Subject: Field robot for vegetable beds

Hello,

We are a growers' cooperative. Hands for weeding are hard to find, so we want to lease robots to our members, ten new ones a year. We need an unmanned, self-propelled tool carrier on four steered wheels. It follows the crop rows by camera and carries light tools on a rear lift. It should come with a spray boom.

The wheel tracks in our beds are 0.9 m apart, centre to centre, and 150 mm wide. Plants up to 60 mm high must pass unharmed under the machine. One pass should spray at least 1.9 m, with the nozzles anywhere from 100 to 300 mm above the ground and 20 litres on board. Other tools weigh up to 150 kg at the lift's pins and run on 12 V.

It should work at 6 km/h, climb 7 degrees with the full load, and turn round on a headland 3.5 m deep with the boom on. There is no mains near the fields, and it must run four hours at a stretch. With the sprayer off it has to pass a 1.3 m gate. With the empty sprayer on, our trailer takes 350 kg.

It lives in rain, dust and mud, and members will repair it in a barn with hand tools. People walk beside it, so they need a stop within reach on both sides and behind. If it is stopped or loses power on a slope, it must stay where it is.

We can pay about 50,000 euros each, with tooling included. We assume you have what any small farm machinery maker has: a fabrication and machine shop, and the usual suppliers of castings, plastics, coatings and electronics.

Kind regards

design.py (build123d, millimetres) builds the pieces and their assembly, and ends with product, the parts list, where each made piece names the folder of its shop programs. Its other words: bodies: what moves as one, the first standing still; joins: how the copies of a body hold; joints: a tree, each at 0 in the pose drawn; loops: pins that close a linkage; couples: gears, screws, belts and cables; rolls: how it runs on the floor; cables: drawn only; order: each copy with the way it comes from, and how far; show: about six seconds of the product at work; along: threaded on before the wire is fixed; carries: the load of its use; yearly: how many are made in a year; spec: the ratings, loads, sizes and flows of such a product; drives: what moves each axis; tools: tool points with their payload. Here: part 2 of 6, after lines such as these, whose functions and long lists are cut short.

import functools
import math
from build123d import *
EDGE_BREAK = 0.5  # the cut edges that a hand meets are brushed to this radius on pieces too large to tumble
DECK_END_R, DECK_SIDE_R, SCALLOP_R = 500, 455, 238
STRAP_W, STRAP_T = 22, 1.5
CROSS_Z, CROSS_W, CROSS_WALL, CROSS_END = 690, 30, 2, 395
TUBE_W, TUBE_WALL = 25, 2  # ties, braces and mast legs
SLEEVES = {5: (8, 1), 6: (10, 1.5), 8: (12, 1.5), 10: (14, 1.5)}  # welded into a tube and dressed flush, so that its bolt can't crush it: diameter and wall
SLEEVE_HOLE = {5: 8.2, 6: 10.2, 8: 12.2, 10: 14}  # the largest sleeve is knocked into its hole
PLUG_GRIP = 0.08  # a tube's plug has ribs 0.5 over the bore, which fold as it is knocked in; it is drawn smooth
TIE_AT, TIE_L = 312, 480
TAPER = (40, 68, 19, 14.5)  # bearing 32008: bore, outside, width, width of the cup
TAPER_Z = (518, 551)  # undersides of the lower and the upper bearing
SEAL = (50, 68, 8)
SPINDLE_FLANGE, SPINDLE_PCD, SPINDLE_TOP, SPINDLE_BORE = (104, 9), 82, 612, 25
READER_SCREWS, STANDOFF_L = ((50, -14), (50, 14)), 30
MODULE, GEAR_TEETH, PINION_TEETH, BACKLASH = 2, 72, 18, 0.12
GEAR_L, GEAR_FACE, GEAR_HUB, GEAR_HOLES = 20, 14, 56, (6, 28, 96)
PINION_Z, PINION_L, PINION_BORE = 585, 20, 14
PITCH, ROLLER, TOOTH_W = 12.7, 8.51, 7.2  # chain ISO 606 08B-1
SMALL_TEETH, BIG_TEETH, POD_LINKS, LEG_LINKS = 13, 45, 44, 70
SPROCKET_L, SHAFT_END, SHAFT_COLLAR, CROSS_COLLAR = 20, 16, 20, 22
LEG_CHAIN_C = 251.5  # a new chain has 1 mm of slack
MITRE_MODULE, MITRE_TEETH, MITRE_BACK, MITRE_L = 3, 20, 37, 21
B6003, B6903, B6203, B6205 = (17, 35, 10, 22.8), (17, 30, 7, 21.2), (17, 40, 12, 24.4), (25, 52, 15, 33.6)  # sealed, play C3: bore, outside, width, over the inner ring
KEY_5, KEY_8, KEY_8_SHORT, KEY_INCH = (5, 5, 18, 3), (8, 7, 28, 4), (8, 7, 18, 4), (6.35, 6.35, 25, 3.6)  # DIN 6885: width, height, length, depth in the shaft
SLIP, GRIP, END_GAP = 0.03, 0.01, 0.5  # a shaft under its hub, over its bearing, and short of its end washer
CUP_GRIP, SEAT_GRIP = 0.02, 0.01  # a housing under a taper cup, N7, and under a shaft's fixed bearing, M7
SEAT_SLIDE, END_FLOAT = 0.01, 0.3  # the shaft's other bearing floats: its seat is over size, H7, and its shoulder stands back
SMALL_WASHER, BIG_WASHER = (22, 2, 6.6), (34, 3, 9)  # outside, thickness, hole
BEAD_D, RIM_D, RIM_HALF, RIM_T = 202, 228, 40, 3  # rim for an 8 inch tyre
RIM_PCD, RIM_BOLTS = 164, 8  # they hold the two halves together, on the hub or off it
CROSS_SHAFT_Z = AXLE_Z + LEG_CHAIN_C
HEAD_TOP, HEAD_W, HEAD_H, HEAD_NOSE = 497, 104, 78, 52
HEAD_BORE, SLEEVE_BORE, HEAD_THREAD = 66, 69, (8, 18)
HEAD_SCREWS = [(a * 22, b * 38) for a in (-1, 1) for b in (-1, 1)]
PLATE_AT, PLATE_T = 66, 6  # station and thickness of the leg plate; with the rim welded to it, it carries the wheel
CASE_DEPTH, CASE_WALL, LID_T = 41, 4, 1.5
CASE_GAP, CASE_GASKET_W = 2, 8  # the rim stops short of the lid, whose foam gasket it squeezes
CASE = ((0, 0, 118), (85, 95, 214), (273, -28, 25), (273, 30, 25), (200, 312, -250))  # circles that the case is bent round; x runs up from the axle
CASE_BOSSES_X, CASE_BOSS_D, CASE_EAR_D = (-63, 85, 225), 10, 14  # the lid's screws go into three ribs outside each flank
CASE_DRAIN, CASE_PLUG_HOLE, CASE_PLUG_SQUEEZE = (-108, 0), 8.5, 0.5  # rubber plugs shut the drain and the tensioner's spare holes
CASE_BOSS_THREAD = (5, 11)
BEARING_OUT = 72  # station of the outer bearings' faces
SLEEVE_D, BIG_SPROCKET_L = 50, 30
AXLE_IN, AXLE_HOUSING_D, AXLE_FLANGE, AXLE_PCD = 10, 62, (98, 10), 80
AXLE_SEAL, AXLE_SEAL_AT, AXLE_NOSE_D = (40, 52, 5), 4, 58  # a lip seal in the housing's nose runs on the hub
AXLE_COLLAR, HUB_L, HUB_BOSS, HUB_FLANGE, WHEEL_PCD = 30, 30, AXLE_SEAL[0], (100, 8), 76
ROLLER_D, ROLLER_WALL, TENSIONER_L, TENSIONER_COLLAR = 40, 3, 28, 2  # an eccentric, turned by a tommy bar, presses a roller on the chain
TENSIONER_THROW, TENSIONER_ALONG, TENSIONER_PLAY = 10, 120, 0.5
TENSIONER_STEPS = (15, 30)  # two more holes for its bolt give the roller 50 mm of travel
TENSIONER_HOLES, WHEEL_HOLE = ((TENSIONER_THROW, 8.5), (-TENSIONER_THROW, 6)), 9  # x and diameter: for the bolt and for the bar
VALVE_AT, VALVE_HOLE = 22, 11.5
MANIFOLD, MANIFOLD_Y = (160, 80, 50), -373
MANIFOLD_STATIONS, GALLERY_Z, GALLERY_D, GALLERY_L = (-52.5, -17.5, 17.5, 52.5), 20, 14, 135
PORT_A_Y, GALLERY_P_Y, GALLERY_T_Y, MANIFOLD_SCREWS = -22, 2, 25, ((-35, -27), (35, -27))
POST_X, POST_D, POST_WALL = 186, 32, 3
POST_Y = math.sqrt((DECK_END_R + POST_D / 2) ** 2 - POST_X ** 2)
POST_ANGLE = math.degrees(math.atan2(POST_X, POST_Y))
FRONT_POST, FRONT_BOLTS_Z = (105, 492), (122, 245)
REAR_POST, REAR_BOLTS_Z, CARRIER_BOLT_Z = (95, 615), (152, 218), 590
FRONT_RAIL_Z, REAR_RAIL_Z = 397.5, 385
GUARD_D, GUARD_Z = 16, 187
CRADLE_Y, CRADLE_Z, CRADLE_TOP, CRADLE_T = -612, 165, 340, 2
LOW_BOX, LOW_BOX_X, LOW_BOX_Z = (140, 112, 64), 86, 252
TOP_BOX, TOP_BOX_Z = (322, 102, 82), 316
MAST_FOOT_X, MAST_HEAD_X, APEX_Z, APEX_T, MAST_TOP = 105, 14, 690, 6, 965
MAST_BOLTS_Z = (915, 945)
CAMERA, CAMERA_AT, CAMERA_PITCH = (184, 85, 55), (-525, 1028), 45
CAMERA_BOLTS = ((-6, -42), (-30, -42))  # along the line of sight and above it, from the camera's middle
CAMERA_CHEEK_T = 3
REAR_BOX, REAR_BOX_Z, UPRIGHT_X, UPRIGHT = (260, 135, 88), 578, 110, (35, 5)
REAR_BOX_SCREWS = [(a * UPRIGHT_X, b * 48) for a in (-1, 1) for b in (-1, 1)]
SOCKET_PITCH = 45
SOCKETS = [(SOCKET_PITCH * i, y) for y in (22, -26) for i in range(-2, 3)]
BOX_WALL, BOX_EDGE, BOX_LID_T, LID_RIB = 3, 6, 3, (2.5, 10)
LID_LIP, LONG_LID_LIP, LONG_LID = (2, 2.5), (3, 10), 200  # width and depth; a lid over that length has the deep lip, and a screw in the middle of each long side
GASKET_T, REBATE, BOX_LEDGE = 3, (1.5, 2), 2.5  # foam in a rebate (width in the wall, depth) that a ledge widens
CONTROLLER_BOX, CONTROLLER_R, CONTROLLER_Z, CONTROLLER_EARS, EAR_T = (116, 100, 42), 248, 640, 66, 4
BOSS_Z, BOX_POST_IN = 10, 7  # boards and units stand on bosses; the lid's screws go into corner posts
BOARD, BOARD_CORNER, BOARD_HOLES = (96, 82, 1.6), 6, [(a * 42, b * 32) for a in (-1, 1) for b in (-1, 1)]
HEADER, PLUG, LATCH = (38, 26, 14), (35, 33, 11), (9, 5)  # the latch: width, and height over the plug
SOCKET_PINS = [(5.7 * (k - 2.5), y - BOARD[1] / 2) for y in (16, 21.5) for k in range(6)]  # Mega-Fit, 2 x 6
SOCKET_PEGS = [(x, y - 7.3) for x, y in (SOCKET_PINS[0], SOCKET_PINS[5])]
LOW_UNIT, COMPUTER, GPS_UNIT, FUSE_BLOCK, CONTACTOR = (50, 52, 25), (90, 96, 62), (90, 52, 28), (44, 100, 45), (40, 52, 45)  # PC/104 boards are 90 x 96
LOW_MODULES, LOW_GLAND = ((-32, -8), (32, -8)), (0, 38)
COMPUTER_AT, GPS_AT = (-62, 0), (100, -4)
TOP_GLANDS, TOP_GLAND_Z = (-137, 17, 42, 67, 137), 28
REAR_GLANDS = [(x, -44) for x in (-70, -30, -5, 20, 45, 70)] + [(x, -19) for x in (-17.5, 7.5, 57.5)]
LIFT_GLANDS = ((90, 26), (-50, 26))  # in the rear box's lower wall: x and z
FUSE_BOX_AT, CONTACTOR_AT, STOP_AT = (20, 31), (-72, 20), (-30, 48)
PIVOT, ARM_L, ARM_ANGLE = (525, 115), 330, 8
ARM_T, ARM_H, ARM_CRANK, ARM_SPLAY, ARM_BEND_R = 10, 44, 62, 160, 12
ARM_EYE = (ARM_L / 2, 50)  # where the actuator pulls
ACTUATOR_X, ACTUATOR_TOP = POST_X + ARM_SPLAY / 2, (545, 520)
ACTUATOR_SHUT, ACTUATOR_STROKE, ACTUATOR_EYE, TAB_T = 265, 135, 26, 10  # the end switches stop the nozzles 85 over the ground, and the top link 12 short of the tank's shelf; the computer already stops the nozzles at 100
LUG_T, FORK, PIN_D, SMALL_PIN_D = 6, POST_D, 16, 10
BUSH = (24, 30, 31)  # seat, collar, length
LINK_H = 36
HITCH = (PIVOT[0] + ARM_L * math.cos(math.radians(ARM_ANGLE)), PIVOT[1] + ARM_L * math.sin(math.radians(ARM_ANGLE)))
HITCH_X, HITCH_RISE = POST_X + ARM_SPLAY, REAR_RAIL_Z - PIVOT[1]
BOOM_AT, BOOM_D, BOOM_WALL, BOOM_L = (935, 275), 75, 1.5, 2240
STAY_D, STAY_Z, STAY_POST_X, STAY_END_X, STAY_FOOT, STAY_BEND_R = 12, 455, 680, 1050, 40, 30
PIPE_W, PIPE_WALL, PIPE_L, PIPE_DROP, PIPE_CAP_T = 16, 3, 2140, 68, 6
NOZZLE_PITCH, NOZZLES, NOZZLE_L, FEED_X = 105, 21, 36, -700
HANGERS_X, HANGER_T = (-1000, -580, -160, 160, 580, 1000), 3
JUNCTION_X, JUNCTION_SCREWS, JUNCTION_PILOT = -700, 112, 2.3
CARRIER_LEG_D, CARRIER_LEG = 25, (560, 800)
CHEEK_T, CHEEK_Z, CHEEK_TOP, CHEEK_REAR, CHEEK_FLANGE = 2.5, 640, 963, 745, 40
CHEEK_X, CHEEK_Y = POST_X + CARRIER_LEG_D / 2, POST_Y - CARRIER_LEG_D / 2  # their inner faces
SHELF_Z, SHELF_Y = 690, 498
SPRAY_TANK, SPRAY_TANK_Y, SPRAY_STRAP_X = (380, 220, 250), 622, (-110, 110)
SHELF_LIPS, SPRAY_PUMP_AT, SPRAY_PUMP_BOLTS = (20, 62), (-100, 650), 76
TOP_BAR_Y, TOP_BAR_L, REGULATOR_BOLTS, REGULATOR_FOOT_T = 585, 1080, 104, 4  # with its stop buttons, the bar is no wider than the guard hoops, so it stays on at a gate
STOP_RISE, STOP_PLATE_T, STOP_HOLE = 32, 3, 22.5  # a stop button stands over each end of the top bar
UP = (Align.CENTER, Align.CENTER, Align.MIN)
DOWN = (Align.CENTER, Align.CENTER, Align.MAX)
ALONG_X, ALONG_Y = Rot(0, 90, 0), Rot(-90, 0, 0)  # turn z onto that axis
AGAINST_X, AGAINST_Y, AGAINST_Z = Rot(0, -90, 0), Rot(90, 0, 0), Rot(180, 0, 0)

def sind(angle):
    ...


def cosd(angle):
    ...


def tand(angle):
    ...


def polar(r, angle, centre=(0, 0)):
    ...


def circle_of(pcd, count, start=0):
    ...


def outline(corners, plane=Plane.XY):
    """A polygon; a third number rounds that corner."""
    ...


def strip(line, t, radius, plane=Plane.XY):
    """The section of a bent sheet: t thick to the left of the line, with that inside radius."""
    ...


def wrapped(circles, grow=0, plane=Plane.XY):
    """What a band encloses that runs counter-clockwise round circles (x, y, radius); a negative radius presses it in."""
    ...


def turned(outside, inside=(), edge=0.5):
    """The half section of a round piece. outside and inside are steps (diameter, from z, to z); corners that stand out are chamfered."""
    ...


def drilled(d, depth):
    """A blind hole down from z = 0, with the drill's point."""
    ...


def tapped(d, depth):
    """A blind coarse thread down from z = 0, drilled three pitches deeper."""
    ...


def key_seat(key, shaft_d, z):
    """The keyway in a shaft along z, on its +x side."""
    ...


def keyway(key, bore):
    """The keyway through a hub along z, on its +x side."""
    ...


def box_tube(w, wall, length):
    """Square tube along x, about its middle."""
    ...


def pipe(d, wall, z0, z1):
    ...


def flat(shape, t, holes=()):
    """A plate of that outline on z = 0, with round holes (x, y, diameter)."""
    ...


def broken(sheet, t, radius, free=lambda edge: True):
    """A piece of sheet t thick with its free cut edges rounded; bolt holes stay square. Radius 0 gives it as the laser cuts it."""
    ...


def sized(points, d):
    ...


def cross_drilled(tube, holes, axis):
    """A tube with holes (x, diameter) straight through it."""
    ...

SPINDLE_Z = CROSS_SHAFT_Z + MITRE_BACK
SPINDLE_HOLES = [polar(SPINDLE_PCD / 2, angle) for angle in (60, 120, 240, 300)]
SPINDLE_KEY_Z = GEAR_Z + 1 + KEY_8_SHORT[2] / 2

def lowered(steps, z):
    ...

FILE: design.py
def make_spindle():
    flange_top, upper = HEAD_TOP + SPINDLE_FLANGE[1], SPINDLE_TOP - B6903[2] - END_FLOAT
    outside = [(HEAD_BORE - SLIP, SPINDLE_Z, HEAD_TOP), (SPINDLE_FLANGE[0], HEAD_TOP, flange_top), (SEAL[0], flange_top, TAPER_Z[0]), (TAPER[0] - SLIP, TAPER_Z[0], SPINDLE_TOP)]  # ends in M40 x 1.5
    inside = [(B6003[1] - SEAT_GRIP, SPINDLE_Z, SPINDLE_Z + B6003[2]), (SPINDLE_BORE, SPINDLE_Z + B6003[2], upper), (B6903[1] + SEAT_SLIDE, upper, SPINDLE_TOP)]
    with BuildPart() as spindle:
        revolve(turned(lowered(outside, SPINDLE_Z), lowered(inside, SPINDLE_Z)), Axis.Z)
        add(key_seat(KEY_8_SHORT, TAPER[0], SPINDLE_KEY_Z - SPINDLE_Z), mode=Mode.SUBTRACT)
        with Locations(*[(x, y, flange_top - SPINDLE_Z) for x, y in SPINDLE_HOLES]):
            CounterSinkHole(4.5, 9, SPINDLE_FLANGE[1], 90)
    return spindle.part


def all_round(edges, count):
    """The face inside the edges of one tooth, repeated about z."""
    with BuildSketch() as wheel:
        make_face([edge.rotate(Axis.Z, 360 * k / count) for k in range(count) for edge in edges])
    return wheel.sketch


def spur_outline(teeth):
    """Involute teeth of 20 degrees, one of them on +x."""
    pitch_r = MODULE * teeth / 2
    base, root, tip = pitch_r * cosd(20), pitch_r - 1.25 * MODULE, pitch_r + MODULE
    involute = lambda r: math.degrees(math.sqrt((r / base) ** 2 - 1) - math.acos(base / r))
    half = lambda r: math.degrees((math.pi * MODULE - BACKLASH) / 4 / pitch_r) + involute(pitch_r) - involute(max(r, base))
    start = max(base, root)
    radii = [start + (tip - start) * f for f in (0, 0.1, 0.3, 0.6, 1)]
    with BuildLine() as tooth:
        for side in (-1, 1):
            Spline(*[polar(r, side * half(r)) for r in radii])
            if start > root:
                Line(polar(root, side * half(root)), polar(start, side * half(root)))
        ThreePointArc(*[polar(tip, f * half(tip)) for f in (-1, 0, 1)])
        ThreePointArc(polar(root, half(root)), polar(root, 180 / teeth), polar(root, 360 / teeth - half(root)))
    return all_round(tooth.edges(), teeth)


GEAR_LIGHTENING = circle_of(GEAR_HOLES[2], GEAR_HOLES[0], 30)


def make_steering_gear():
    with BuildPart() as gear:
        extrude(spur_outline(GEAR_TEETH), GEAR_FACE, dir=(0, 0, -1))
        Cylinder(GEAR_HUB / 2, GEAR_L, align=DOWN)
        Hole(TAPER[0] / 2)
        add(keyway(KEY_8_SHORT, TAPER[0]), mode=Mode.SUBTRACT)
        with Locations(*GEAR_LIGHTENING):
            Hole(GEAR_HOLES[1] / 2)
    return gear.part


def make_steering_pinion():
    with BuildPart() as pinion:
        extrude(spur_outline(PINION_TEETH), PINION_L, dir=(0, 0, 1))
        Hole(PINION_BORE / 2)
        add(keyway(KEY_5, PINION_BORE), mode=Mode.SUBTRACT)
    return pinion.part


# ---------------------------------------------------------------- wheel drive
KEY_FROM_END = 10  # to the middle of a small shaft's key
KING_SPAN, CROSS_SPAN = SPINDLE_TOP - SPINDLE_Z, BEARING_OUT - MITRE_BACK  # over the two bearings
AXLE_SPAN = BEARING_OUT - AXLE_IN
AXLE_KEYS = ((END_GAP - HUB_L) / 2, AXLE_SPAN + (BIG_SPROCKET_L - END_GAP) / 2)
AXLE_HOLES, WHEEL_HOLES = circle_of(AXLE_PCD, 4, 45), circle_of(WHEEL_PCD, 4, 45)
CASE_AT = PLATE_AT + PLATE_T
SLEEVE_SEAT = MITRE_BACK + 10


def shaft_steps(span, bearings, hubs, collar, end_d):
    """A shaft in two bearings, from z = 0 to span, with a hub outside each."""
    seat = bearings[0][0] + GRIP
    return [(end_d - SLIP, END_GAP - hubs[0], 0), (seat, 0, bearings[0][2]), (collar, bearings[0][2], span - bearings[1][2]), (seat, span - bearings[1][2], span), (end_d - SLIP, span, span + hubs[1] - END_GAP)]


def small_keys(span):
    return (END_GAP - MITRE_L + KEY_FROM_END, span + SPROCKET_L - END_GAP - KEY_FROM_END)


KING_STEPS = shaft_steps(KING_SPAN, (B6003, B6903), (MITRE_L, SPROCKET_L), SHAFT_COLLAR, SHAFT_END)
CROSS_STEPS = shaft_steps(CROSS_SPAN, (B6203, B6203), (MITRE_L, SPROCKET_L), CROSS_COLLAR, SHAFT_END)
AXLE_STEPS = shaft_steps(AXLE_SPAN, (B6205, B6205), (HUB_L, BIG_SPROCKET_L), AXLE_COLLAR, B6205[0])
SMALL_END_THREAD, BIG_END_THREAD = (6, 12), (8, 19)


def keyed_shaft(steps, key, keys, end_d, end_thread):
    with BuildPart() as shaft:
        revolve(turned(steps), Axis.Z)
        for z in keys:
            add(key_seat(key, end_d, z), mode=Mode.SUBTRACT)
        with Locations(Pos(0, 0, steps[0][1]) * AGAINST_Z, Pos(0, 0, steps[-1][2])):
            add(tapped(*end_thread), mode=Mode.SUBTRACT)
    return shaft.part


def make_king_shaft():
    return keyed_shaft(KING_STEPS, KEY_5, small_keys(KING_SPAN), SHAFT_END, SMALL_END_THREAD)


def make_cross_shaft():
    return keyed_shaft(CROSS_STEPS, KEY_5, small_keys(CROSS_SPAN), SHAFT_END, SMALL_END_THREAD)


def make_axle():
    return keyed_shaft(AXLE_STEPS, KEY_8, AXLE_KEYS, B6205[0], BIG_END_THREAD)


def end_washer(d, t, hole):
    with BuildPart() as washer:
        Cylinder(d / 2, t, align=UP)
        Hole(hole / 2)
    return washer.part


def make_small_end_washer():
    return end_washer(*SMALL_WASHER)


def make_big_end_washer():
    return end_washer(*BIG_WASHER)


HEAD_BORE_DEPTH, HEAD_THROAT_END = 32, 6


def make_gear_head():
    """About the point where its two shafts meet."""
    top = HEAD_TOP - CROSS_SHAFT_Z
    with BuildPart() as head:
        with BuildSketch(Plane.XY.offset(top)):
            with BuildLine():
                Polyline((0, HEAD_W / 2), (-PLATE_AT, HEAD_W / 2), (-PLATE_AT, -HEAD_W / 2), (0, -HEAD_W / 2))
                ThreePointArc((0, -HEAD_W / 2), (HEAD_NOSE, 0), (0, HEAD_W / 2))
            make_face()
        extrude(amount=-HEAD_H)
        with Locations((0, 0, top)):
            Cylinder(HEAD_BORE / 2, HEAD_BORE_DEPTH, align=DOWN, mode=Mode.SUBTRACT)
            with Locations(*SPINDLE_HOLES):
                add(tapped(*HEAD_THREAD), mode=Mode.SUBTRACT)
        with Locations(Pos(-PLATE_AT, 0, 0) * AGAINST_X):
            Cylinder(SLEEVE_BORE / 2, PLATE_AT - SLEEVE_SEAT, align=DOWN, mode=Mode.SUBTRACT)
            Cylinder(HEAD_BORE / 2, PLATE_AT - HEAD_THROAT_END, align=DOWN, mode=Mode.SUBTRACT)
            with Locations(*HEAD_SCREWS):
                add(tapped(*HEAD_THREAD), mode=Mode.SUBTRACT)
    return head.part


def bearing_seats(bearing, start, span, shoulder):
    """The first bearing is pressed against its shoulder, and the second floats."""
    floats = span - bearing[2] - END_FLOAT
    return [(bearing[1] - SEAT_GRIP, start, bearing[2]), (shoulder, bearing[2], floats), (bearing[1] + SEAT_SLIDE, floats, span)]


def make_bearing_sleeve():
    outside = [(SLEEVE_D, MITRE_BACK, SLEEVE_SEAT), (SLEEVE_BORE - SLIP, SLEEVE_SEAT, PLATE_AT), (SLEEVE_D, PLATE_AT, BEARING_OUT)]
    with BuildPart() as sleeve:
        revolve(turned(lowered(outside, MITRE_BACK), bearing_seats(B6203, 0, CROSS_SPAN, 35)), Axis.Z)
    return sleeve.part


def make_axle_housing():
    flange = PLATE_AT - AXLE_FLANGE[1]
    outside = [(AXLE_NOSE_D, AXLE_SEAL_AT, AXLE_IN), (AXLE_HOUSING_D, AXLE_IN, flange), (AXLE_FLANGE[0], flange, PLATE_AT), (AXLE_HOUSING_D, PLATE_AT, BEARING_OUT)]
    with BuildPart() as housing:
        revolve(turned(lowered(outside, AXLE_IN), bearing_seats(B6205, AXLE_SEAL_AT - AXLE_IN, AXLE_SPAN, 46)), Axis.Z)
        with Locations(*AXLE_HOLES):
            Hole(4)
    return housing.part


def pitch_radius(teeth):
    return PITCH / 2 / sind(180 / teeth)


CHAIN_LEAN = math.degrees(math.asin((pitch_radius(BIG_TEETH) - pitch_radius(SMALL_TEETH)) / LEG_CHAIN_C))
CHAIN_HALF, CHAIN_SLACK = 5.5, 0.8  # half the height of a link, and the play that the tensioner leaves
TENSIONER_AT = polar(TENSIONER_ALONG, CHAIN_LEAN, polar(pitch_radius(BIG_TEETH) + CHAIN_HALF + CHAIN_SLACK + ROLLER_D / 2, CHAIN_LEAN - 90))
TENSIONER_BOLT = polar(TENSIONER_THROW, CHAIN_LEAN + 90, TENSIONER_AT)  # with a new chain, its whole throw is still to come
ROLLER_L = TENSIONER_L - TENSIONER_COLLAR - TENSIONER_PLAY
CASE_PLUGS = [CASE_DRAIN, *[polar(step, CHAIN_LEAN + 90, TENSIONER_BOLT) for step in TENSIONER_STEPS]]


def beside_case(x):
    """Where a boss touches each flank of the case at that height."""
    crossings = [point for edge in wrapped(CASE, CASE_BOSS_D / 2).edges() for point in edge.find_intersection_points(Axis((x, 0, 0), (0, 1, 0)))]
    return sorted((x, point.Y) for point in crossings)


CASE_BOSSES = [at for x in CASE_BOSSES_X for at in beside_case(x)]


def case_with_ears():
    with BuildSketch() as shape:
        add(wrapped(CASE))
        with Locations(*CASE_BOSSES):
            Circle(CASE_EAR_D / 2)
    return shape.sketch


def case_band(width):
    with BuildSketch() as band:
        add(wrapped(CASE))
        add(wrapped(CASE, -width), mode=Mode.SUBTRACT)
    return band.sketch


def make_leg_plate(edge_break=EDGE_BREAK):
    holes = [(0, 0, AXLE_HOUSING_D + 0.3), (LEG_CHAIN_C, 0, SLEEVE_D + 0.3), *sized([TENSIONER_BOLT, *CASE_PLUGS], CASE_PLUG_HOLE)]
    plate = flat(case_with_ears(), PLATE_T, holes + sized(AXLE_HOLES + [(LEG_CHAIN_C + x, y) for x, y in HEAD_SCREWS], 9))
    return broken(plate, PLATE_T, edge_break, lambda edge: not edge.is_closed)


def make_case_rim():
    return flat(case_band(CASE_WALL), CASE_DEPTH - CASE_GAP)


def make_case_gasket():
    return flat(case_band(CASE_GASKET_W), GASKET_T)


def make_case_boss():
    with BuildPart() as boss:
        Cylinder(CASE_BOSS_D / 2, CASE_DEPTH, align=DOWN)
        add(tapped(*CASE_BOSS_THREAD), mode=Mode.SUBTRACT)
    return boss.part


def make_case_lid(edge_break=EDGE_BREAK):
    return broken(flat(case_with_ears(), LID_T, sized(CASE_BOSSES, 5.5)), LID_T, edge_break)


def make_tensioner():
    seat = TENSIONER_L - TENSIONER_COLLAR
    with BuildPart() as eccentric:
        revolve(turned([(ROLLER_D - 2 * ROLLER_WALL - TENSIONER_PLAY, 0, seat), (ROLLER_D - 2, seat, TENSIONER_L)]), Axis.Z)
        for x, d in TENSIONER_HOLES:
            with Locations((x, 0)):
                Hole(d / 2)
    return eccentric.part


def make_chain_roller():
    return pipe(ROLLER_D, ROLLER_WALL, 0, ROLLER_L)


# ---------------------------------------------------------------- wheels; z runs toward the open side
HUB_SEAT = AXLE_IN + RIM_T
RIM_LINE = [(HUB_BOSS / 2 + 0.15, 0), (BEAD_D / 2, 0), (BEAD_D / 2, RIM_HALF - 4), (RIM_D / 2, RIM_HALF + 1)]
RIM_HOLES = circle_of(RIM_PCD, RIM_BOLTS, 180 / RIM_BOLTS)


def make_hub():
    outside = [(AXLE_COLLAR, 0, 1.5), (HUB_BOSS, 1.5, HUB_SEAT), (HUB_FLANGE[0], HUB_SEAT, HUB_SEAT + HUB_FLANGE[1]), (HUB_BOSS, HUB_SEAT + HUB_FLANGE[1], HUB_L)]
    with BuildPart() as hub:
        revolve(turned(outside, [(B6205[0], 0, HUB_L)]), Axis.Z)
        add(keyway(KEY_8, B6205[0]), mode=Mode.SUBTRACT)
        with Locations(*WHEEL_HOLES):
            Hole(WHEEL_HOLE / 2)
    return hub.part


def make_inner_rim_half():
    with BuildPart() as rim:
        revolve(strip(RIM_LINE, RIM_T, 2 * RIM_T, Plane.XZ), Axis.Z)
        with Locations(*WHEEL_HOLES, *RIM_HOLES):
            Hole(WHEEL_HOLE / 2)
    return rim.part


def make_rim_half():
    with BuildPart() as rim:
        add(make_inner_rim_half())
        with Locations(Pos(0, BEAD_D / 2, VALVE_AT) * ALONG_Y):  # for the valve
            Cylinder(VALVE_HOLE / 2, 10, mode=Mode.SUBTRACT)
    return rim.part


# ---------------------------------------------------------------- front frame with the boxes' cradle and the camera's mast
BRACE_REACH = POST_Y - TIE_AT
MAST_LEG_Z = FRONT_RAIL_Z + TUBE_W / 2
MAST_LEAN = math.degrees(math.atan2(MAST_FOOT_X - MAST_HEAD_X, APEX_Z - MAST_LEG_Z))
MAST_LEG_L = (APEX_Z - MAST_LEG_Z) / cosd(MAST_LEAN)
MAST_Z = APEX_Z + APEX_T
MAST_HOLES = [(z - (MAST_Z + MAST_TOP) / 2, SLEEVE_HOLE[6]) for z in MAST_BOLTS_Z]
CAMERA_HOLES = [polar(b, 180 - CAMERA_PITCH, polar(a, 180 + CAMERA_PITCH, CAMERA_AT)) for a, b in CAMERA_BOLTS]  # y and z
CRADLE_HALF = POST_X - POST_D / 2
CRADLE_INSIDE = 2 * (CRADLE_HALF - CRADLE_T)
LOW_BOXES_X = (-LOW_BOX_X, LOW_BOX_X)


def box_posts(size):
    return [(a * (size[0] / 2 - BOX_POST_IN), b * (size[1] / 2 - BOX_POST_IN)) for a in (-1, 1) for b in (-1, 1)]


def middle_posts(size):
    return [(0, b * (size[1] / 2 - BOX_POST_IN)) for b in (-1, 1) if size[0] > LONG_LID]


def post(d, wall, span, holes):
    """An upright tube with holes (height, diameter) along y; it stands on z = 0."""
    with BuildPart() as tube:
        add(pipe(d, wall, 0, span[1] - span[0]))
        for z, hole in holes:
            with Locations(Pos(0, 0, z - span[0]) * ALONG_Y):
                Cylinder(hole / 2, 2 * d, mode=Mode.SUBTRACT)
    return tube.part


FRONT_POST_HOLES = [(z, SLEEVE_HOLE[10]) for z in FRONT_BOLTS_Z]
CARRIER_LEG_HOLES = [(CARRIER_BOLT_Z, 9)]
REAR_POST_HOLES = [(z, SLEEVE_HOLE[10]) for z in REAR_BOLTS_Z] + CARRIER_LEG_HOLES


def make_front_post():
    return post(POST_D, POST_WALL, FRONT_POST, FRONT_POST_HOLES)


def make_rear_post():
    return post(POST_D, POST_WALL, REAR_POST, REAR_POST_HOLES)


def make_post_sleeve():
    return pipe(*SLEEVES[10], 0, POST_D)


def coped(length, holes):
    """Square tube from x = 0 to length, cut by upright round holes (x, diameter)."""
    with BuildPart() as tube:
        with Locations((length / 2, 0, 0)):
            add(box_tube(TUBE_W, TUBE_WALL, length))
        for x, d in holes:
            with Locations((x, 0, 0)):
                Cylinder(d / 2, 2 * TUBE_W, mode=Mode.SUBTRACT)
    return tube.part


def make_rail():
    return coped(2 * POST_X, [(0, POST_D), (2 * POST_X, POST_D)])


BRACE_L, BRACE_HOLE = round(BRACE_REACH) + 16, (BRACE_REACH, SLEEVE_HOLE[8])


def make_brace():
    return coped(BRACE_L, [(0, POST_D), BRACE_HOLE])


def make_mast_leg():
    with BuildPart() as leg:
        add(box_tube(TUBE_W, TUBE_WALL, MAST_LEG_L + TUBE_W))
        for end in (-1, 1):
            split(bisect_by=Plane((end * MAST_LEG_L / 2, 0, 0), z_dir=(-end * cosd(MAST_LEAN), -end * sind(MAST_LEAN), 0)))
    return leg.part


def make_apex_plate():
    return flat(RectangleRounded(62, 38, 5), APEX_T)


def make_mast():
    return cross_drilled(box_tube(CROSS_W, CROSS_WALL, MAST_TOP - MAST_Z), MAST_HOLES, ALONG_Y)


def make_mast_sleeve():
    return pipe(*SLEEVES[6], 0, CROSS_W)


def make_camera_cheek():
    holes = [(0, z - MAST_TOP) for z in MAST_BOLTS_Z] + [(y + POST_Y, z - MAST_TOP) for y, z in CAMERA_HOLES]
    return flat(wrapped([(*holes[0], 14), (*holes[3], 11), (*holes[2], 11)]), CAMERA_CHEEK_T, sized(holes, 6.6))


def make_cradle(edge_break=EDGE_BREAK):
    """From the middle of its front face's lower edge."""
    depth = -CRADLE_Y - POST_Y + 4
    with BuildPart() as cradle:
        extrude(strip([(-CRADLE_HALF, depth), (-CRADLE_HALF, 0), (CRADLE_HALF, 0), (CRADLE_HALF, depth)], CRADLE_T, CRADLE_T), CRADLE_TOP - CRADLE_Z, dir=(0, 0, 1))
        with BuildSketch(Plane.XZ):
            with Locations(*[(x, LOW_BOX_Z - CRADLE_Z) for x in LOW_BOXES_X]):
                RectangleRounded(LOW_BOX[0] + 1.5, LOW_BOX[1] + 1.5, BOX_EDGE)
        extrude(amount=-CRADLE_T, mode=Mode.SUBTRACT)
    return broken(cradle.part, CRADLE_T, edge_break)


def make_bulkhead(edge_break=EDGE_BREAK):
    low, high, half = CRADLE_Z - LOW_BOX_Z, TOP_BOX_Z - CRADLE_T - LOW_BOX_Z, CRADLE_INSIDE / 2
    holes = [(at + x, y, 4) for at in LOW_BOXES_X for x, y in box_posts(LOW_BOX)] + [(at + LOW_GLAND[0], LOW_GLAND[1], 26) for at in LOW_BOXES_X]
    bulkhead = flat(outline([(-half, low), (half, low), (half, high), (-half, high)]), CRADLE_T, holes)
    return broken(bulkhead, CRADLE_T, edge_break, lambda edge: edge.center().Y < low + CRADLE_T)


def make_box_shelf():
    return flat(RectangleRounded(CRADLE_INSIDE, TOP_BOX[1] + 2, 3), CRADLE_T, sized(box_posts(TOP_BOX), 4))


# ---------------------------------------------------------------- rear frame and lift; a lug's x runs to the rear, its y up
GUARD_R = DECK_END_R + POST_D / 2
GUARD_HALF = POST_ANGLE - math.degrees(math.asin(POST_D / 2 / GUARD_R))
OUTRIGGER_L = ACTUATOR_X - POST_X + 12
UPRIGHT_Z = REAR_RAIL_Z - TUBE_W / 2
ARM_SLANT = math.degrees(math.atan2(ARM_SPLAY, ARM_L - 2 * ARM_CRANK))
ARM_LINE = [(-ARM_H / 2, -ARM_T / 2), (ARM_CRANK + ARM_T / 2 * tand(ARM_SLANT / 2), -ARM_T / 2), (ARM_L - ARM_CRANK + ARM_T / 2 * tand(ARM_SLANT / 2), ARM_SPLAY - ARM_T / 2), (ARM_L + ARM_H / 2, ARM_SPLAY - ARM_T / 2)]
EYE_AT = polar(ARM_EYE[1], ARM_ANGLE + 90, polar(ARM_EYE[0], ARM_ANGLE, PIVOT))
ACTUATOR_L = math.dist(ACTUATOR_TOP, EYE_AT)
PIN_HOLE, SMALL_PIN_HOLE, LINK_GAP = PIN_D + 0.3, SMALL_PIN_D + 0.3, ARM_T + 1

def arm_angle(length):
    """Of the lift arms, at that length of the actuators."""
    eye, top = Vector(ARM_EYE), Vector(ACTUATOR_TOP) - Vector(PIVOT)
    between = math.acos((eye.length ** 2 + top.length ** 2 - length ** 2) / (2 * eye.length * top.length))
    return math.degrees(math.atan2(top.Y, top.X) - math.atan2(eye.Y, eye.X) - between)


def make_guard_rod():
    with BuildPart() as rod:
        with BuildSketch(Plane.XZ):
            with Locations((GUARD_R, 0)):
                Circle(GUARD_D / 2)
        revolve(axis=Axis.Z, revolution_arc=2 * GUARD_HALF)
    return rod.part


def make_outrigger():
    return coped(OUTRIGGER_L, [(0, POST_D)])


def make_upright():
    top = REAR_BOX_Z + REAR_BOX[1] / 2 - 5 - UPRIGHT_Z
    shape = outline([(-UPRIGHT[0] / 2, 0, 2), (UPRIGHT[0] / 2, 0, 2), (UPRIGHT[0] / 2, top, 5), (-UPRIGHT[0] / 2, top, 5)])
    return flat(shape, UPRIGHT[1], [(0, REAR_BOX_Z - UPRIGHT_Z + y, 5) for x, y in REAR_BOX_SCREWS[:2]])


def make_pivot_lug():
    reach, half = PIVOT[0] - POST_Y + 4, PIVOT[1] - REAR_POST[0]
    with BuildSketch() as shape:
        Circle(half)
        Rectangle(reach, 2 * half, align=(Align.MAX, Align.CENTER))
    return flat(shape.sketch, LUG_T, [(0, 0, PIN_HOLE)])


def tube_lug(reach, t):
    """It slides over a square tube and carries a pin."""
    with BuildSketch() as shape:
        add(wrapped([(0, 0, 25), (reach, 0, 14)]))
        RectangleRounded(TUBE_W + 0.3, TUBE_W + 0.3, 2.5, mode=Mode.SUBTRACT)
    return flat(shape.sketch, t, [(reach, 0, SMALL_PIN_HOLE)])


def make_link_lug():
    return tube_lug(PIVOT[0] - POST_Y, LUG_T)


def make_actuator_lug():
    return tube_lug(ACTUATOR_TOP[0] - POST_Y, TAB_T)


def make_lift_arm(edge_break=EDGE_BREAK):
    with BuildPart() as arm:
        extrude(strip(ARM_LINE, ARM_T, ARM_BEND_R), ARM_H / 2, both=True)
        with BuildSketch(Plane.XZ):
            with Locations((ARM_L / 2, 0)):
                SlotCenterToCenter(ARM_L, ARM_H)
            with Locations((0, 0), (ARM_L, 0)):
                Circle(BUSH[0] / 2, mode=Mode.SUBTRACT)
        extrude(amount=2 * ARM_SPLAY, both=True, mode=Mode.INTERSECT)
    return broken(arm.part, ARM_T, edge_break)


def make_arm_tab():
    notch = round(ARM_T / sind(ARM_SLANT) + TAB_T / tand(ARM_SLANT) + 0.3, 1)  # it straddles the arm's slanting part
    with BuildSketch() as shape:
        add(wrapped([(-26, -12, 5), (26, -12, 5), (0, ARM_EYE[1], 14)]))
        with Locations((0, ARM_H / 2)):
            Rectangle(notch, ARM_H, align=(Align.CENTER, Align.MAX), mode=Mode.SUBTRACT)
    return flat(shape.sketch, TAB_T, [(0, ARM_EYE[1], SMALL_PIN_HOLE)])


def make_arm_bush():
    half = BUSH[2] / 2
    with BuildPart() as bush:
        revolve(turned([(BUSH[1], -half, -ARM_T / 2), (BUSH[0] + 0.05, -ARM_T / 2, half)], [(PIN_D + 0.1, -half, half)]), Axis.Z)
    return bush.part


def make_top_link(edge_break=EDGE_BREAK):
    link = flat(wrapped([(0, 0, LINK_H / 2), (ARM_L, 0, LINK_H / 2)]), ARM_T, sized([(0, 0), (ARM_L, 0)], SMALL_PIN_HOLE))
    return broken(link, ARM_T, edge_break)


# ---------------------------------------------------------------- sprayer
HITCH_PIN = (HITCH[0] - BOOM_AT[0], HITCH[1] - BOOM_AT[1])  # from the boom's axis
BOOM_HOLE = BOOM_D + 0.4
NOZZLES_X = [NOZZLE_PITCH * (k - (NOZZLES - 1) / 2) for k in range(NOZZLES)]
JUNCTION_HOLES_X = (JUNCTION_X - JUNCTION_SCREWS / 2, JUNCTION_X + JUNCTION_SCREWS / 2)
STAY_RISE = STAY_Z - BOOM_AT[1] - BOOM_D / 2 - STAY_D / 2
STAY_LINE = [(x * side, z) for side in (-1, 1) for x, z in [(STAY_END_X + STAY_FOOT, 0), (STAY_END_X, 0), (STAY_POST_X + 20, STAY_RISE)][::-side]]
BAR_BOLT_X = CHEEK_X - CHEEK_FLANGE / 2
TOP_BAR_HOLES = [(side * x, d) for side in (-1, 1) for x, d in ((BAR_BOLT_X, SLEEVE_HOLE[8]), (REGULATOR_BOLTS / 2, SLEEVE_HOLE[6]))]


def make_boom():
    with BuildPart() as boom:
        with Locations(ALONG_X):
            add(pipe(BOOM_D, BOOM_WALL, -BOOM_L / 2, BOOM_L / 2))
        with Locations(*[Pos(x, 0, 0) * AGAINST_Y for x in JUNCTION_HOLES_X]):
            Cylinder(JUNCTION_PILOT / 2, BOOM_D, align=UP, mode=Mode.SUBTRACT)
    return boom.part


def make_hitch_lug():
    """It is hollowed round the nozzle pipe, and reaches lower than the nozzles."""
    return flat(wrapped([(0, 0, BOOM_D / 2 + 10), (*HITCH_PIN, 20), (0, -PIPE_DROP, -16)]), LUG_T, [(0, 0, BOOM_HOLE), (*HITCH_PIN, PIN_HOLE)])


def make_headstock():
    pin = (HITCH_PIN[0], HITCH_PIN[1] + HITCH_RISE)
    return flat(wrapped([(0, 0, BOOM_D / 2 + 10), (*pin, 15)]), LUG_T, [(0, 0, BOOM_HOLE), (*pin, SMALL_PIN_HOLE)])


def make_stay():
    with BuildPart() as stay:
        with BuildLine(Plane.XZ) as path:
            FilletPolyline(*STAY_LINE, radius=STAY_BEND_R)
        with BuildSketch(Plane.YZ.offset(STAY_LINE[0][0])):
            Circle(STAY_D / 2)
        sweep(path=path.wire())
    return stay.part


def make_stay_post():
    return flat(Circle(STAY_D / 2), STAY_RISE)


def make_hanger():
    with BuildSketch() as shape:
        add(wrapped([(0, 0, BOOM_D / 2 + 6), (0, -PIPE_DROP, 16)]))
        with Locations((0, -PIPE_DROP)):
            RectangleRounded(PIPE_W + 0.3, PIPE_W + 0.3, 3.5, mode=Mode.SUBTRACT)
    return flat(shape.sketch, HANGER_T, [(0, 0, BOOM_HOLE)])


def make_nozzle_pipe():
    with BuildPart() as tube:
        add(box_tube(PIPE_W, PIPE_WALL, PIPE_L))
        with Locations(*[(x, 0, 0) for x in (*NOZZLES_X, FEED_X)]):  # M8 x 1
            Cylinder(4, PIPE_W, align=DOWN, mode=Mode.SUBTRACT)
    return tube.part


def make_pipe_cap():
    return flat(RectangleRounded(PIPE_W, PIPE_W, PIPE_WALL + 1), PIPE_CAP_T, [(0, 0, 8)])  # M8 x 1 for a flushing plug


def make_carrier_leg():
    return post(CARRIER_LEG_D, TUBE_WALL, CARRIER_LEG, CARRIER_LEG_HOLES)


def make_left_cheek(edge_break=EDGE_BREAK):
    """From the inside corner of its web and its front flange, at the lower edge."""
    t, high, deep, bar = CHEEK_T, CHEEK_TOP - CHEEK_Z, CHEEK_REAR - CHEEK_Y, TOP_BAR_Y - CHEEK_Y
    with BuildPart() as web:
        extrude(outline([(t, 0), (deep, 0, 5), (deep, SHELF_Z - CHEEK_Z + 15), (bar + 50, high - 2 * t), (t, high - 2 * t)], Plane.YZ), t, dir=(1, 0, 0))
        extrude(strip([(-CHEEK_FLANGE, -t), (t, -t), (t, 20)], t, t), high - 2 * t, dir=(0, 0, 1))
    with BuildPart() as tab:
        extrude(strip([(t, high - 20), (t, high), (-CHEEK_FLANGE, high)], t, t, Plane.XZ.offset(-bar)), 35, both=True)
    with BuildPart() as cheek:
        add([broken(sheet.part, t, edge_break) for sheet in (web, tab)])
        with Locations((-CHEEK_FLANGE / 2, bar, high)):
            Cylinder(4.5, 4 * t, mode=Mode.SUBTRACT)
    return cheek.part


def make_right_cheek(edge_break=EDGE_BREAK):
    with BuildPart() as cheek:
        add(make_left_cheek(edge_break))
        mirror(about=Plane.YZ, mode=Mode.REPLACE)
    return cheek.part


def make_tank_shelf(edge_break=EDGE_BREAK):
    """From the middle of the tank's seat."""
    front, rear = SHELF_Y - SPRAY_TANK_Y, CHEEK_REAR - SPRAY_TANK_Y
    with BuildPart() as shelf:
        extrude(strip([(rear, -SHELF_LIPS[1]), (rear, 0), (front, 0), (front, -SHELF_LIPS[0])], CHEEK_T, CHEEK_T, Plane.YZ), CHEEK_X, both=True)
        with BuildSketch():
            with Locations(*[(x, side * (SPRAY_TANK[1] / 2 + 1)) for x in SPRAY_STRAP_X for side in (-1, 1)]):
                RectangleRounded(STRAP_W + 4, 4, 1.5)
        extrude(amount=-CHEEK_T, mode=Mode.SUBTRACT)
        with Locations(*[Pos(SPRAY_PUMP_AT[0] + side * SPRAY_PUMP_BOLTS / 2, rear, SPRAY_PUMP_AT[1] - SHELF_Z) * ALONG_Y for side in (-1, 1)]):
            Cylinder(2.75, 10, mode=Mode.SUBTRACT)
    return broken(shelf.part, CHEEK_T, edge_break, lambda edge: abs(edge.center().X) < CHEEK_X - CHEEK_T)


def make_bar_sleeve():
    return pipe(*SLEEVES[6], 0, TUBE_W)


def make_top_bar():
    return cross_drilled(box_tube(TUBE_W, TUBE_WALL, TOP_BAR_L), TOP_BAR_HOLES, Rot(0, 0, 0))


def make_stop_plate():
    """It closes the top bar's end; x runs up."""
    return flat(wrapped([(0, 0, 19), (STOP_RISE, 0, 22)]), STOP_PLATE_T, [(STOP_RISE, 0, STOP_HOLE)])


# ---------------------------------------------------------------- valve block
CAVITY_SEAL, CAVITY_THREAD, CAVITY_CORE = (22, 2.5), (20, 13), (18.5, 24)  # a cartridge's cavity, M20 x 1.5: diameter and depth
CAVITY_LAND, CAVITY_DRILL, CAVITY_LEAD_IN = (13, 38), (12.7, 40), 14  # the nose's seal lies in a reamed land, behind a lead-in of 30 degrees
SPOT_FACES, SPOT_DEPTH = (22, 28), 0.5  # under the adaptors' seals
PORT_THREADS, PORT_PITCH, PORT_DEPTHS, PORT_D, MANIFOLD_THREAD = (14, 18), 1.5, (13.5, 17.5), 7, (8, 15)  # ISO 9974 ports; depth of thread and of core
PORT_STUD = 12
LEAD_IN_DEPTH = CAVITY_CORE[1] + 0.3 * (CAVITY_CORE[0] - CAVITY_LEAD_IN)
MANIFOLD_PORTS = [(x, y) for x in MANIFOLD_STATIONS for y in (PORT_A_Y, GALLERY_T_Y)]


def make_manifold():
    w, d, h = MANIFOLD
    with BuildPart() as block:
        Box(w, d, h, align=UP)
        with Locations(Pos(w / 2, GALLERY_P_Y, GALLERY_Z) * ALONG_X, Pos(-w / 2, GALLERY_T_Y, GALLERY_Z) * AGAINST_X):
            Cylinder(SPOT_FACES[1] / 2, SPOT_DEPTH, align=DOWN, mode=Mode.SUBTRACT)
            Cylinder(PORT_THREADS[1] / 2, PORT_DEPTHS[0], align=DOWN, mode=Mode.SUBTRACT)
            add(drilled(PORT_THREADS[1] - PORT_PITCH, PORT_DEPTHS[1]), mode=Mode.SUBTRACT)
            add(drilled(GALLERY_D, GALLERY_L), mode=Mode.SUBTRACT)
        with Locations(*[Pos(x, -d / 2, GALLERY_Z) * AGAINST_Y for x in MANIFOLD_STATIONS]):
            for bore, depth in (CAVITY_SEAL, CAVITY_THREAD, CAVITY_LAND):
                Cylinder(bore / 2, depth, align=DOWN, mode=Mode.SUBTRACT)
            for bore, depth in (CAVITY_CORE, CAVITY_DRILL):
                add(drilled(bore, depth), mode=Mode.SUBTRACT)
            with Locations((0, 0, -LEAD_IN_DEPTH)):
                Cone(0, CAVITY_LEAD_IN / 2, CAVITY_LEAD_IN / 2 / tand(30), align=DOWN, mode=Mode.SUBTRACT)
        with Locations(*[(x, y, h) for x, y in MANIFOLD_PORTS]):
            Cylinder(SPOT_FACES[0] / 2, SPOT_DEPTH, align=DOWN, mode=Mode.SUBTRACT)
            Cylinder(PORT_THREADS[0] / 2, PORT_DEPTHS[0], align=DOWN, mode=Mode.SUBTRACT)
            add(drilled(PORT_THREADS[0] - PORT_PITCH, PORT_DEPTHS[1]), mode=Mode.SUBTRACT)
            add(drilled(PORT_D, h - GALLERY_Z), mode=Mode.SUBTRACT)
        with Locations(*[Pos(x, y, 0) * AGAINST_Z for x, y in MANIFOLD_SCREWS]):
            add(tapped(*MANIFOLD_THREAD), mode=Mode.SUBTRACT)
    return block.part


# ---------------------------------------------------------------- boxes for the electrics; z runs from the floor to the lid
GLAND_HOLE, SOCKET_HOLE = 16.4, 20.4
BOARD_TOP = BOSS_Z + BOARD[2]
EAR_Y = CROSS_Z + CROSS_W / 2 - CONTROLLER_Z
LOW_PLACES = [Pos(x, y, BOSS_Z) for x, y in LOW_MODULES]
COMPUTER_PLACE, GPS_PLACE = Pos(*COMPUTER_AT, BOSS_Z) * Rot(0, 0, 90), Pos(*GPS_AT, BOSS_Z)
FUSE_PLACE, CONTACTOR_PLACE = Pos(*FUSE_BOX_AT, BOSS_Z) * Rot(0, 0, 90), Pos(*CONTACTOR_AT, BOSS_Z)
LOW_GLAND_PLACE = Pos(*LOW_GLAND, 0) * AGAINST_Z
TOP_GLAND_PLACES = [Pos(x, TOP_BOX[1] / 2, TOP_GLAND_Z) * ALONG_Y for x in TOP_GLANDS]
REAR_GLAND_PLACES = [Pos(x, y, 0) * AGAINST_Z for x, y in REAR_GLANDS] + [Pos(x, -REAR_BOX[1] / 2, z) * AGAINST_Y for x, z in LIFT_GLANDS]
STOP_PLACE = Pos(REAR_BOX[0] / 2, *STOP_AT) * ALONG_X


def unit_ears(size):
    """Where a bought unit of that size is screwed down."""
    return [Pos(0, side * (size[1] / 2 + 6), 0) for side in (-1, 1)]


LOW_BOSSES = [place * ear for place in LOW_PLACES for ear in unit_ears(LOW_UNIT)]
TOP_BOSSES = [place * ear for place, size in ((COMPUTER_PLACE, COMPUTER), (GPS_PLACE, GPS_UNIT)) for ear in unit_ears(size)]
REAR_BOSSES = [place * ear for place, size in ((FUSE_PLACE, FUSE_BLOCK), (CONTACTOR_PLACE, CONTACTOR)) for ear in unit_ears(size)]
BOARD_BOSSES = [Pos(x, y, BOSS_Z) for x, y in BOARD_HOLES]


def box_room(size, inset=0):
    post = 2 * (BOX_POST_IN + 4.5 + inset)
    with BuildSketch() as room:
        Rectangle(size[0] - 2 * (BOX_WALL + inset), size[1] - 2 * (BOX_WALL + inset))
        with GridLocations(size[0], size[1], 2, 2):
            RectangleRounded(post, post, 4 + inset, mode=Mode.SUBTRACT)
        if middle_posts(size):
            with GridLocations(1, size[1], 1, 2):
                RectangleRounded(post - 2 * BOX_POST_IN, post, 4 + inset, mode=Mode.SUBTRACT)
    return room.sketch


def box_shell(size, bosses, glands=(), screwed_from_below=False):
    high = size[2] - BOX_LID_T
    with BuildPart() as box:
        with BuildSketch():
            RectangleRounded(size[0], size[1], BOX_EDGE)
        extrude(amount=high)
        with Locations((0, 0, BOX_WALL)):
            add(flat(box_room(size), high - 2 * BOX_WALL - REBATE[1]), mode=Mode.SUBTRACT)
            add(flat(box_room(size, BOX_LEDGE), high), mode=Mode.SUBTRACT)
        with Locations((0, 0, high - REBATE[1])):
            add(flat(box_room(size, -REBATE[0]), REBATE[1]), mode=Mode.SUBTRACT)
        with Locations(*bosses):
            Cylinder(4, BOSS_Z - 1, align=DOWN)
            Cylinder(1.15, BOSS_Z - 1.5, align=DOWN, mode=Mode.SUBTRACT)
        with Locations(*[Pos(x, y, high) for x, y in box_posts(size) + middle_posts(size)], *[Pos(x, y, 0) * AGAINST_Z for x, y in box_posts(size) if screwed_from_below]):
            Cylinder(1.4, 15, align=DOWN, mode=Mode.SUBTRACT)
        for place in glands:
            with Locations(place):
                Cylinder(GLAND_HOLE / 2, BOX_WALL, align=DOWN, mode=Mode.SUBTRACT)
    return box.part


def box_gasket(size):
    with BuildSketch() as ring:
        add(box_room(size, 0.2 - REBATE[0]))
        add(box_room(size, BOX_LEDGE), mode=Mode.SUBTRACT)
    return flat(ring.sketch, GASKET_T)


def box_lid(size, sockets=()):
    wide, deep = LONG_LID_LIP if middle_posts(size) else LID_LIP
    with BuildPart() as lid:
        with BuildSketch():
            RectangleRounded(size[0], size[1], BOX_EDGE)
        extrude(amount=BOX_LID_T)
        fillet(lid.edges().group_by(Axis.Z)[-1], 1.5)
        with BuildSketch():  # a lip inside the box's rim locates and stiffens the lid
            add(box_room(size, BOX_LEDGE + 0.4))
            add(box_room(size, BOX_LEDGE + 0.4 + wide), mode=Mode.SUBTRACT)
        extrude(amount=-deep)
        for x, y, d in sized(box_posts(size) + middle_posts(size), 4) + sized(sockets, SOCKET_HOLE):
            with Locations((x, y)):
                Cylinder(d / 2, BOX_LID_T, align=UP, mode=Mode.SUBTRACT)
    return lid.part


def make_controller_box():
    with BuildPart() as box:
        add(box_shell(CONTROLLER_BOX, BOARD_BOSSES))
        for x in (-CONTROLLER_EARS / 2, CONTROLLER_EARS / 2):
            edge = CONTROLLER_BOX[1] / 2 - 1
            add(flat(outline([(x - 14, edge), (x + 14, edge), (x + 8, EAR_Y + 8, 5), (x - 8, EAR_Y + 8, 5)]), EAR_T, [(x, EAR_Y, 5.5)]))
        with Locations((0, -CONTROLLER_BOX[1] / 2, BOARD_TOP + HEADER[2] / 2)):  # the window for the plug and its latch looks down, so nothing runs in
            Box(PLUG[0] + 0.8, 2 * BOX_WALL, PLUG[2] + 0.8, mode=Mode.SUBTRACT)
            Box(LATCH[0] + 2, 2 * BOX_WALL, PLUG[2] / 2 + LATCH[1] + 1.5, align=UP, mode=Mode.SUBTRACT)
    return box.part


def make_controller_lid():
    return box_lid(CONTROLLER_BOX)


def make_controller_gasket():
    return box_gasket(CONTROLLER_BOX)


def make_controller_board():
    with BuildSketch() as shape:
        Rectangle(*BOARD[:2])
        chamfer(shape.vertices(), BOARD_CORNER)
    return flat(shape.sketch, BOARD[2], sized(BOARD_HOLES, 3.2) + sized(SOCKET_PINS, 1.8) + sized(SOCKET_PEGS, 3))


def make_low_box():
    return box_shell(LOW_BOX, LOW_BOSSES, [LOW_GLAND_PLACE], True)


def make_low_lid():
    return box_lid(LOW_BOX)


def make_low_gasket():
    return box_gasket(LOW_BOX)


def make_top_box():
    return box_shell(TOP_BOX, TOP_BOSSES, TOP_GLAND_PLACES, True)


def make_top_lid():
    return box_lid(TOP_BOX)


def make_top_gasket():
    return box_gasket(TOP_BOX)


def make_rear_box():
    with BuildPart() as box:
        add(box_shell(REAR_BOX, REAR_BOSSES, REAR_GLAND_PLACES))
        with Locations(*REAR_BOX_SCREWS):
            Cylinder(2.75, BOX_WALL, align=UP, mode=Mode.SUBTRACT)
        with Locations(STOP_PLACE):
            Cylinder(STOP_HOLE / 2, BOX_WALL, align=DOWN, mode=Mode.SUBTRACT)
    return box.part


def make_rear_gasket():
    return box_gasket(REAR_BOX)


def make_rear_lid():
    short = 2 * (BOX_WALL + BOX_LEDGE + 1)
    with BuildPart() as lid:
        add(box_lid(REAR_BOX, SOCKETS))
        with BuildSketch():  # ribs between the sockets bear the push of a plug
            with Locations((0, (SOCKETS[0][1] + SOCKETS[-1][1]) / 2)):
                Rectangle(REAR_BOX[0] - short, LID_RIB[0])
            with GridLocations(SOCKET_PITCH, 1, 4, 1):
                Rectangle(LID_RIB[0], REAR_BOX[1] - short)
        extrude(amount=-LID_RIB[1])
    return lid.part


# ---------------------------------------------------------------- standard parts
BUTTON_HEADS = {4: (7.6, 2.2, 2.5), 5: (9.5, 2.75, 3), 6: (10.5, 3.3, 4), 8: (14, 4.4, 5)}  # diameter, height, socket
HEXAGONS = {5: (8, 3.5, 4.7, 6.2), 6: (10, 4, 5.2, 7), 8: (13, 5.3, 6.8, 9.2), 10: (16, 6.4, 8.4, 11.4)}  # across flats, bolt head, nut, nut with its insert


def hexagon(flats, z0, z1, bore=0):
    with BuildPart() as prism:
        with BuildSketch(Plane.XY.offset(z0)):
            RegularPolygon(flats / 2, 6, major_radius=False)
            if bore:
                Circle(bore / 2, mode=Mode.SUBTRACT)
        extrude(amount=z1 - z0)
    return prism.part


def round_part(outside, inside=(), edge=0.5):
    with BuildPart() as part:
        revolve(turned(outside, inside, edge), Axis.Z)
    return part.part


@functools.cache
def button_screw(d, length):
    head, high, socket = BUTTON_HEADS[d]
    with BuildPart() as screw:
        with BuildSketch(Plane.XZ):
            with BuildLine():
                Polyline((0.35 * d, high), (0, high), (0, -length), (d / 2, -length), (d / 2, 0), (head / 2, 0), (head / 2, 0.15 * high))
                ThreePointArc((head / 2, 0.15 * high), (0.38 * head, 0.68 * high), (0.35 * d, high))
            make_face()
        revolve(axis=Axis.Z)
        add(hexagon(socket, 0.4 * high, high), mode=Mode.SUBTRACT)
    return screw.part


@functools.cache
def hex_bolt(d, length):
    with BuildPart() as bolt:
        add(hexagon(HEXAGONS[d][0], 0, HEXAGONS[d][1]))
        Cylinder(d / 2, length, align=DOWN)
    return bolt.part


def cap_screw(d, length, head, socket):
    with BuildPart() as screw:
        add(round_part([(d, -length, 0), (head, 0, d)]))
        add(hexagon(socket, 0.45 * d, d), mode=Mode.SUBTRACT)
    return screw.part


def countersunk_screw(d, length):
    with BuildPart() as screw:
        revolve(outline([(0, 0), (0, -length), (d / 2, -length), (d / 2, -0.62 * d), (1.12 * d, 0)], Plane.XZ), Axis.Z)
        add(hexagon(5, -3.5, 0), mode=Mode.SUBTRACT)
    return screw.part


@functools.cache
def pan_screw(d, length, head, high, point=0):
    with BuildPart() as screw:
        tip = [(0.1 * d, -length), (d / 2, point - length)] if point else [(d / 2, -length)]
        revolve(outline([(0, high), (0, -length), *tip, (d / 2, 0), (head / 2, 0), (head / 2, high, 0.45 * high)], Plane.XZ), Axis.Z)
        with Locations((0, 0, high)), PolarLocations(0, 2, 0, 180):
            Box(0.5 * head, 0.2 * d, high / 2, align=DOWN, mode=Mode.SUBTRACT)
    return screw.part


def box_screw():
    return pan_screw(3.5, 16, 6.6, 2.9, 2.8)


def unit_screw():
    return pan_screw(2.9, 9.5, 5.5, 2.4, 2.3)


@functools.cache
def lock_nut(d):
    flats, _, high, over = HEXAGONS[d]
    with BuildPart() as nut:
        add(hexagon(flats, 0, high, d))
        revolve(outline([(d / 2, high), (0.47 * flats, high), (0.4 * flats, over), (d / 2, over)], Plane.XZ), Axis.Z)
    return nut.part


def washer(hole, d, t):
    return round_part([(d, 0, t)], [(hole, 0, t)], 0)


def parallel_key(key):
    with BuildPart() as bar:
        with BuildSketch():
            SlotOverall(key[2], key[0])
        extrude(amount=key[1])
        chamfer(bar.edges().filter_by(Plane.XY), 0.3)
    return bar.part


CLEVIS_PINS = {16: (25, 4.5, 4, 6), 10: (18, 4, 3.2, 4.5)}  # ISO 2341: head, its height, cross hole, from the end


def clevis_pin(d, length):
    head, high, hole, from_end = CLEVIS_PINS[d]
    with BuildPart() as pin:
        add(round_part([(d, -length, 0), (head, 0, high)], edge=1))
        with Locations(Pos(0, 0, from_end - length) * ALONG_X):
            Cylinder(hole / 2, 2 * d, mode=Mode.SUBTRACT)
    return pin.part


def split_pin(pin, d, length, eye_w, eye_h, longer):
    """Its eye stands on z = 0; behind the pin, its legs are opened by 60 degrees."""
    gap = 0.01 * d
    r, h = (eye_w - d) / 2 + gap, eye_h - eye_w / 2
    foot = (h * h + gap * gap - r * r) / (2 * (r - gap))
    x, z = (foot + gap) * r / (foot + r), foot * h / (foot + r)
    with BuildPart() as wire:
        for side, leg in ((1, length + longer), (-1, length)):
            with BuildSketch() as section:
                Circle(d / 2)
                with Locations((side * (gap - d), 0)):
                    Rectangle(2 * d, 2 * d, mode=Mode.SUBTRACT)
            bent = (side * (gap + d - d * cosd(60)), -pin - d * sind(60))
            with BuildLine(Plane.XZ) as path:
                Line((side * gap, 0), (side * gap, -pin))
                TangentArc((side * gap, -pin), bent, tangent=(0, -1))
                Line(bent, polar(leg - pin - d * math.pi / 3, side * 60 - 90, bent))
            sweep(section.sketch, path=path.line)
        with BuildLine(Plane.XZ) as eye:
            rise = TangentArc((-gap, 0), (-x, z), tangent=(0, 1))
            loop = TangentArc((-x, z), (x, z), tangent=rise % 1)
            TangentArc((x, z), (gap, 0), tangent=loop % 1)
        sweep(section.sketch, path=eye.line)
    return wire.part


def outer_ring(bearing):
    return washer(bearing[3] + 0.5, bearing[1], bearing[2])


def inner_ring(bearing):
    return washer(bearing[0], bearing[3], bearing[2])


def make_taper_cup():
    with BuildPart() as cup:
        revolve(outline([(28.4, 0), (TAPER[1] / 2 - 1, 0), (TAPER[1] / 2, 1), (TAPER[1] / 2, TAPER[3]), (32, TAPER[3])], Plane.XZ), Axis.Z)
    return cup.part


def make_taper_cone():
    with BuildPart() as cone:
        revolve(outline([(TAPER[0] / 2, 0), (25, 0), (28.6, 1), (31.95, TAPER[3]), (27, TAPER[2]), (TAPER[0] / 2 + 1, TAPER[2]), (TAPER[0] / 2, TAPER[2] - 1)], Plane.XZ), Axis.Z)
    return cone.part


def shaft_seal(size):
    lip, outside, wide = size[0] / 2, size[1] / 2, size[2]
    with BuildPart() as seal:
        revolve(outline([(lip + 1, 0), (outside, 0), (outside, wide), (outside - 2, wide), (outside - 2, 2), (lip + 3, 2), (lip + 3, wide - 1), (lip + 1, wide - 1), (lip, 0.65 * wide), (lip + 1, 0.4 * wide)], Plane.XZ), Axis.Z)
    return seal.part


def make_spindle_nut():
    with BuildPart() as nut:
        add(round_part([(50, 0, 1.5), (58, 1.5, 9)], [(TAPER[0], 0, 9)]))
        with PolarLocations(29, 4):
            Box(5, 6, 30, mode=Mode.SUBTRACT)
    return nut.part


def make_standoff():
    with BuildPart() as standoff:
        add(hexagon(5.5, 0, STANDOFF_L))
        Cylinder(1.5, 6, align=DOWN)
        with Locations((0, 0, STANDOFF_L)):
            Cylinder(1.5, 8, align=DOWN, mode=Mode.SUBTRACT)
    return standoff.part


def make_gland():
    with BuildPart() as gland:
        add(round_part([(16, -8, 0), (15.2, 0, 5.5), (21, 5.5, 20), (17, 20, 25)], [(10, -8, 25)], 1))
        add(hexagon(19, 0, 3.5, 10))
    return gland.part


def tube_plug(shape, inside, depth):
    with BuildPart() as plug:
        add(flat(shape, 4))
        fillet(plug.edges().group_by(Axis.Z)[-1], 1.5)
        with Locations((0, 0, -depth)):
            add(flat(inside, depth))
    return plug.part


def make_case_plug():
    return round_part([(CASE_PLUG_HOLE + CASE_PLUG_SQUEEZE, 0.5 - PLATE_T, 0), (12, 0, 1.5)])


def square_plug(w, wall):
    return tube_plug(RectangleRounded(w, w, wall + 1), RectangleRounded(w - 2 * wall + PLUG_GRIP, w - 2 * wall + PLUG_GRIP, 1), 11)


def round_plug(d, wall, depth):
    bore = d - 2 * wall
    return tube_plug(Circle(d / 2), Circle((bore + PLUG_GRIP) / 2) - Circle(bore / 2 - 2.5), depth)


# ---------------------------------------------------------------- bought drive parts
def sprocket(teeth, bore, key, hub, length, first_gap):
    """Its teeth lie from z = 12.8 to 20; a boss at z = 0 bears on a bearing's inner ring."""
    r, seat, step = pitch_radius(teeth), ROLLER / 2 + 0.04, 360 / teeth
    gap = lambda side: [polar(seat, 180 - side * 64, (r, 0)), polar(4.7, side * 26, polar(seat, 180 - side * 64, (r, 0)))]
    after = (Rot(0, 0, step) * Pos(*gap(-1)[1])).position
    with BuildLine() as tooth:
        ThreePointArc(gap(-1)[0], (r - seat, 0), gap(1)[0])
        Line(*gap(-1))
        Polyline(*gap(1), (after.X, after.Y))
    with BuildPart() as wheel:
        with Locations(Pos(0, 0, SPROCKET_L - TOOTH_W) * Rot(0, 0, first_gap)):
            add(flat(all_round(tooth.edges(), teeth), TOOTH_W))
        add(round_part([(bore + 5, 0, 1.5), (hub, 1.5, length)], edge=0))
        Hole(bore / 2)
        add(keyway(key, bore), mode=Mode.SUBTRACT)
    return wheel.part


def make_small_sprocket():
    return sprocket(SMALL_TEETH, SHAFT_END, KEY_5, 37, SPROCKET_L, 0)


def make_big_sprocket():
    return sprocket(BIG_TEETH, B6205[0], KEY_8, 50, BIG_SPROCKET_L, 180)
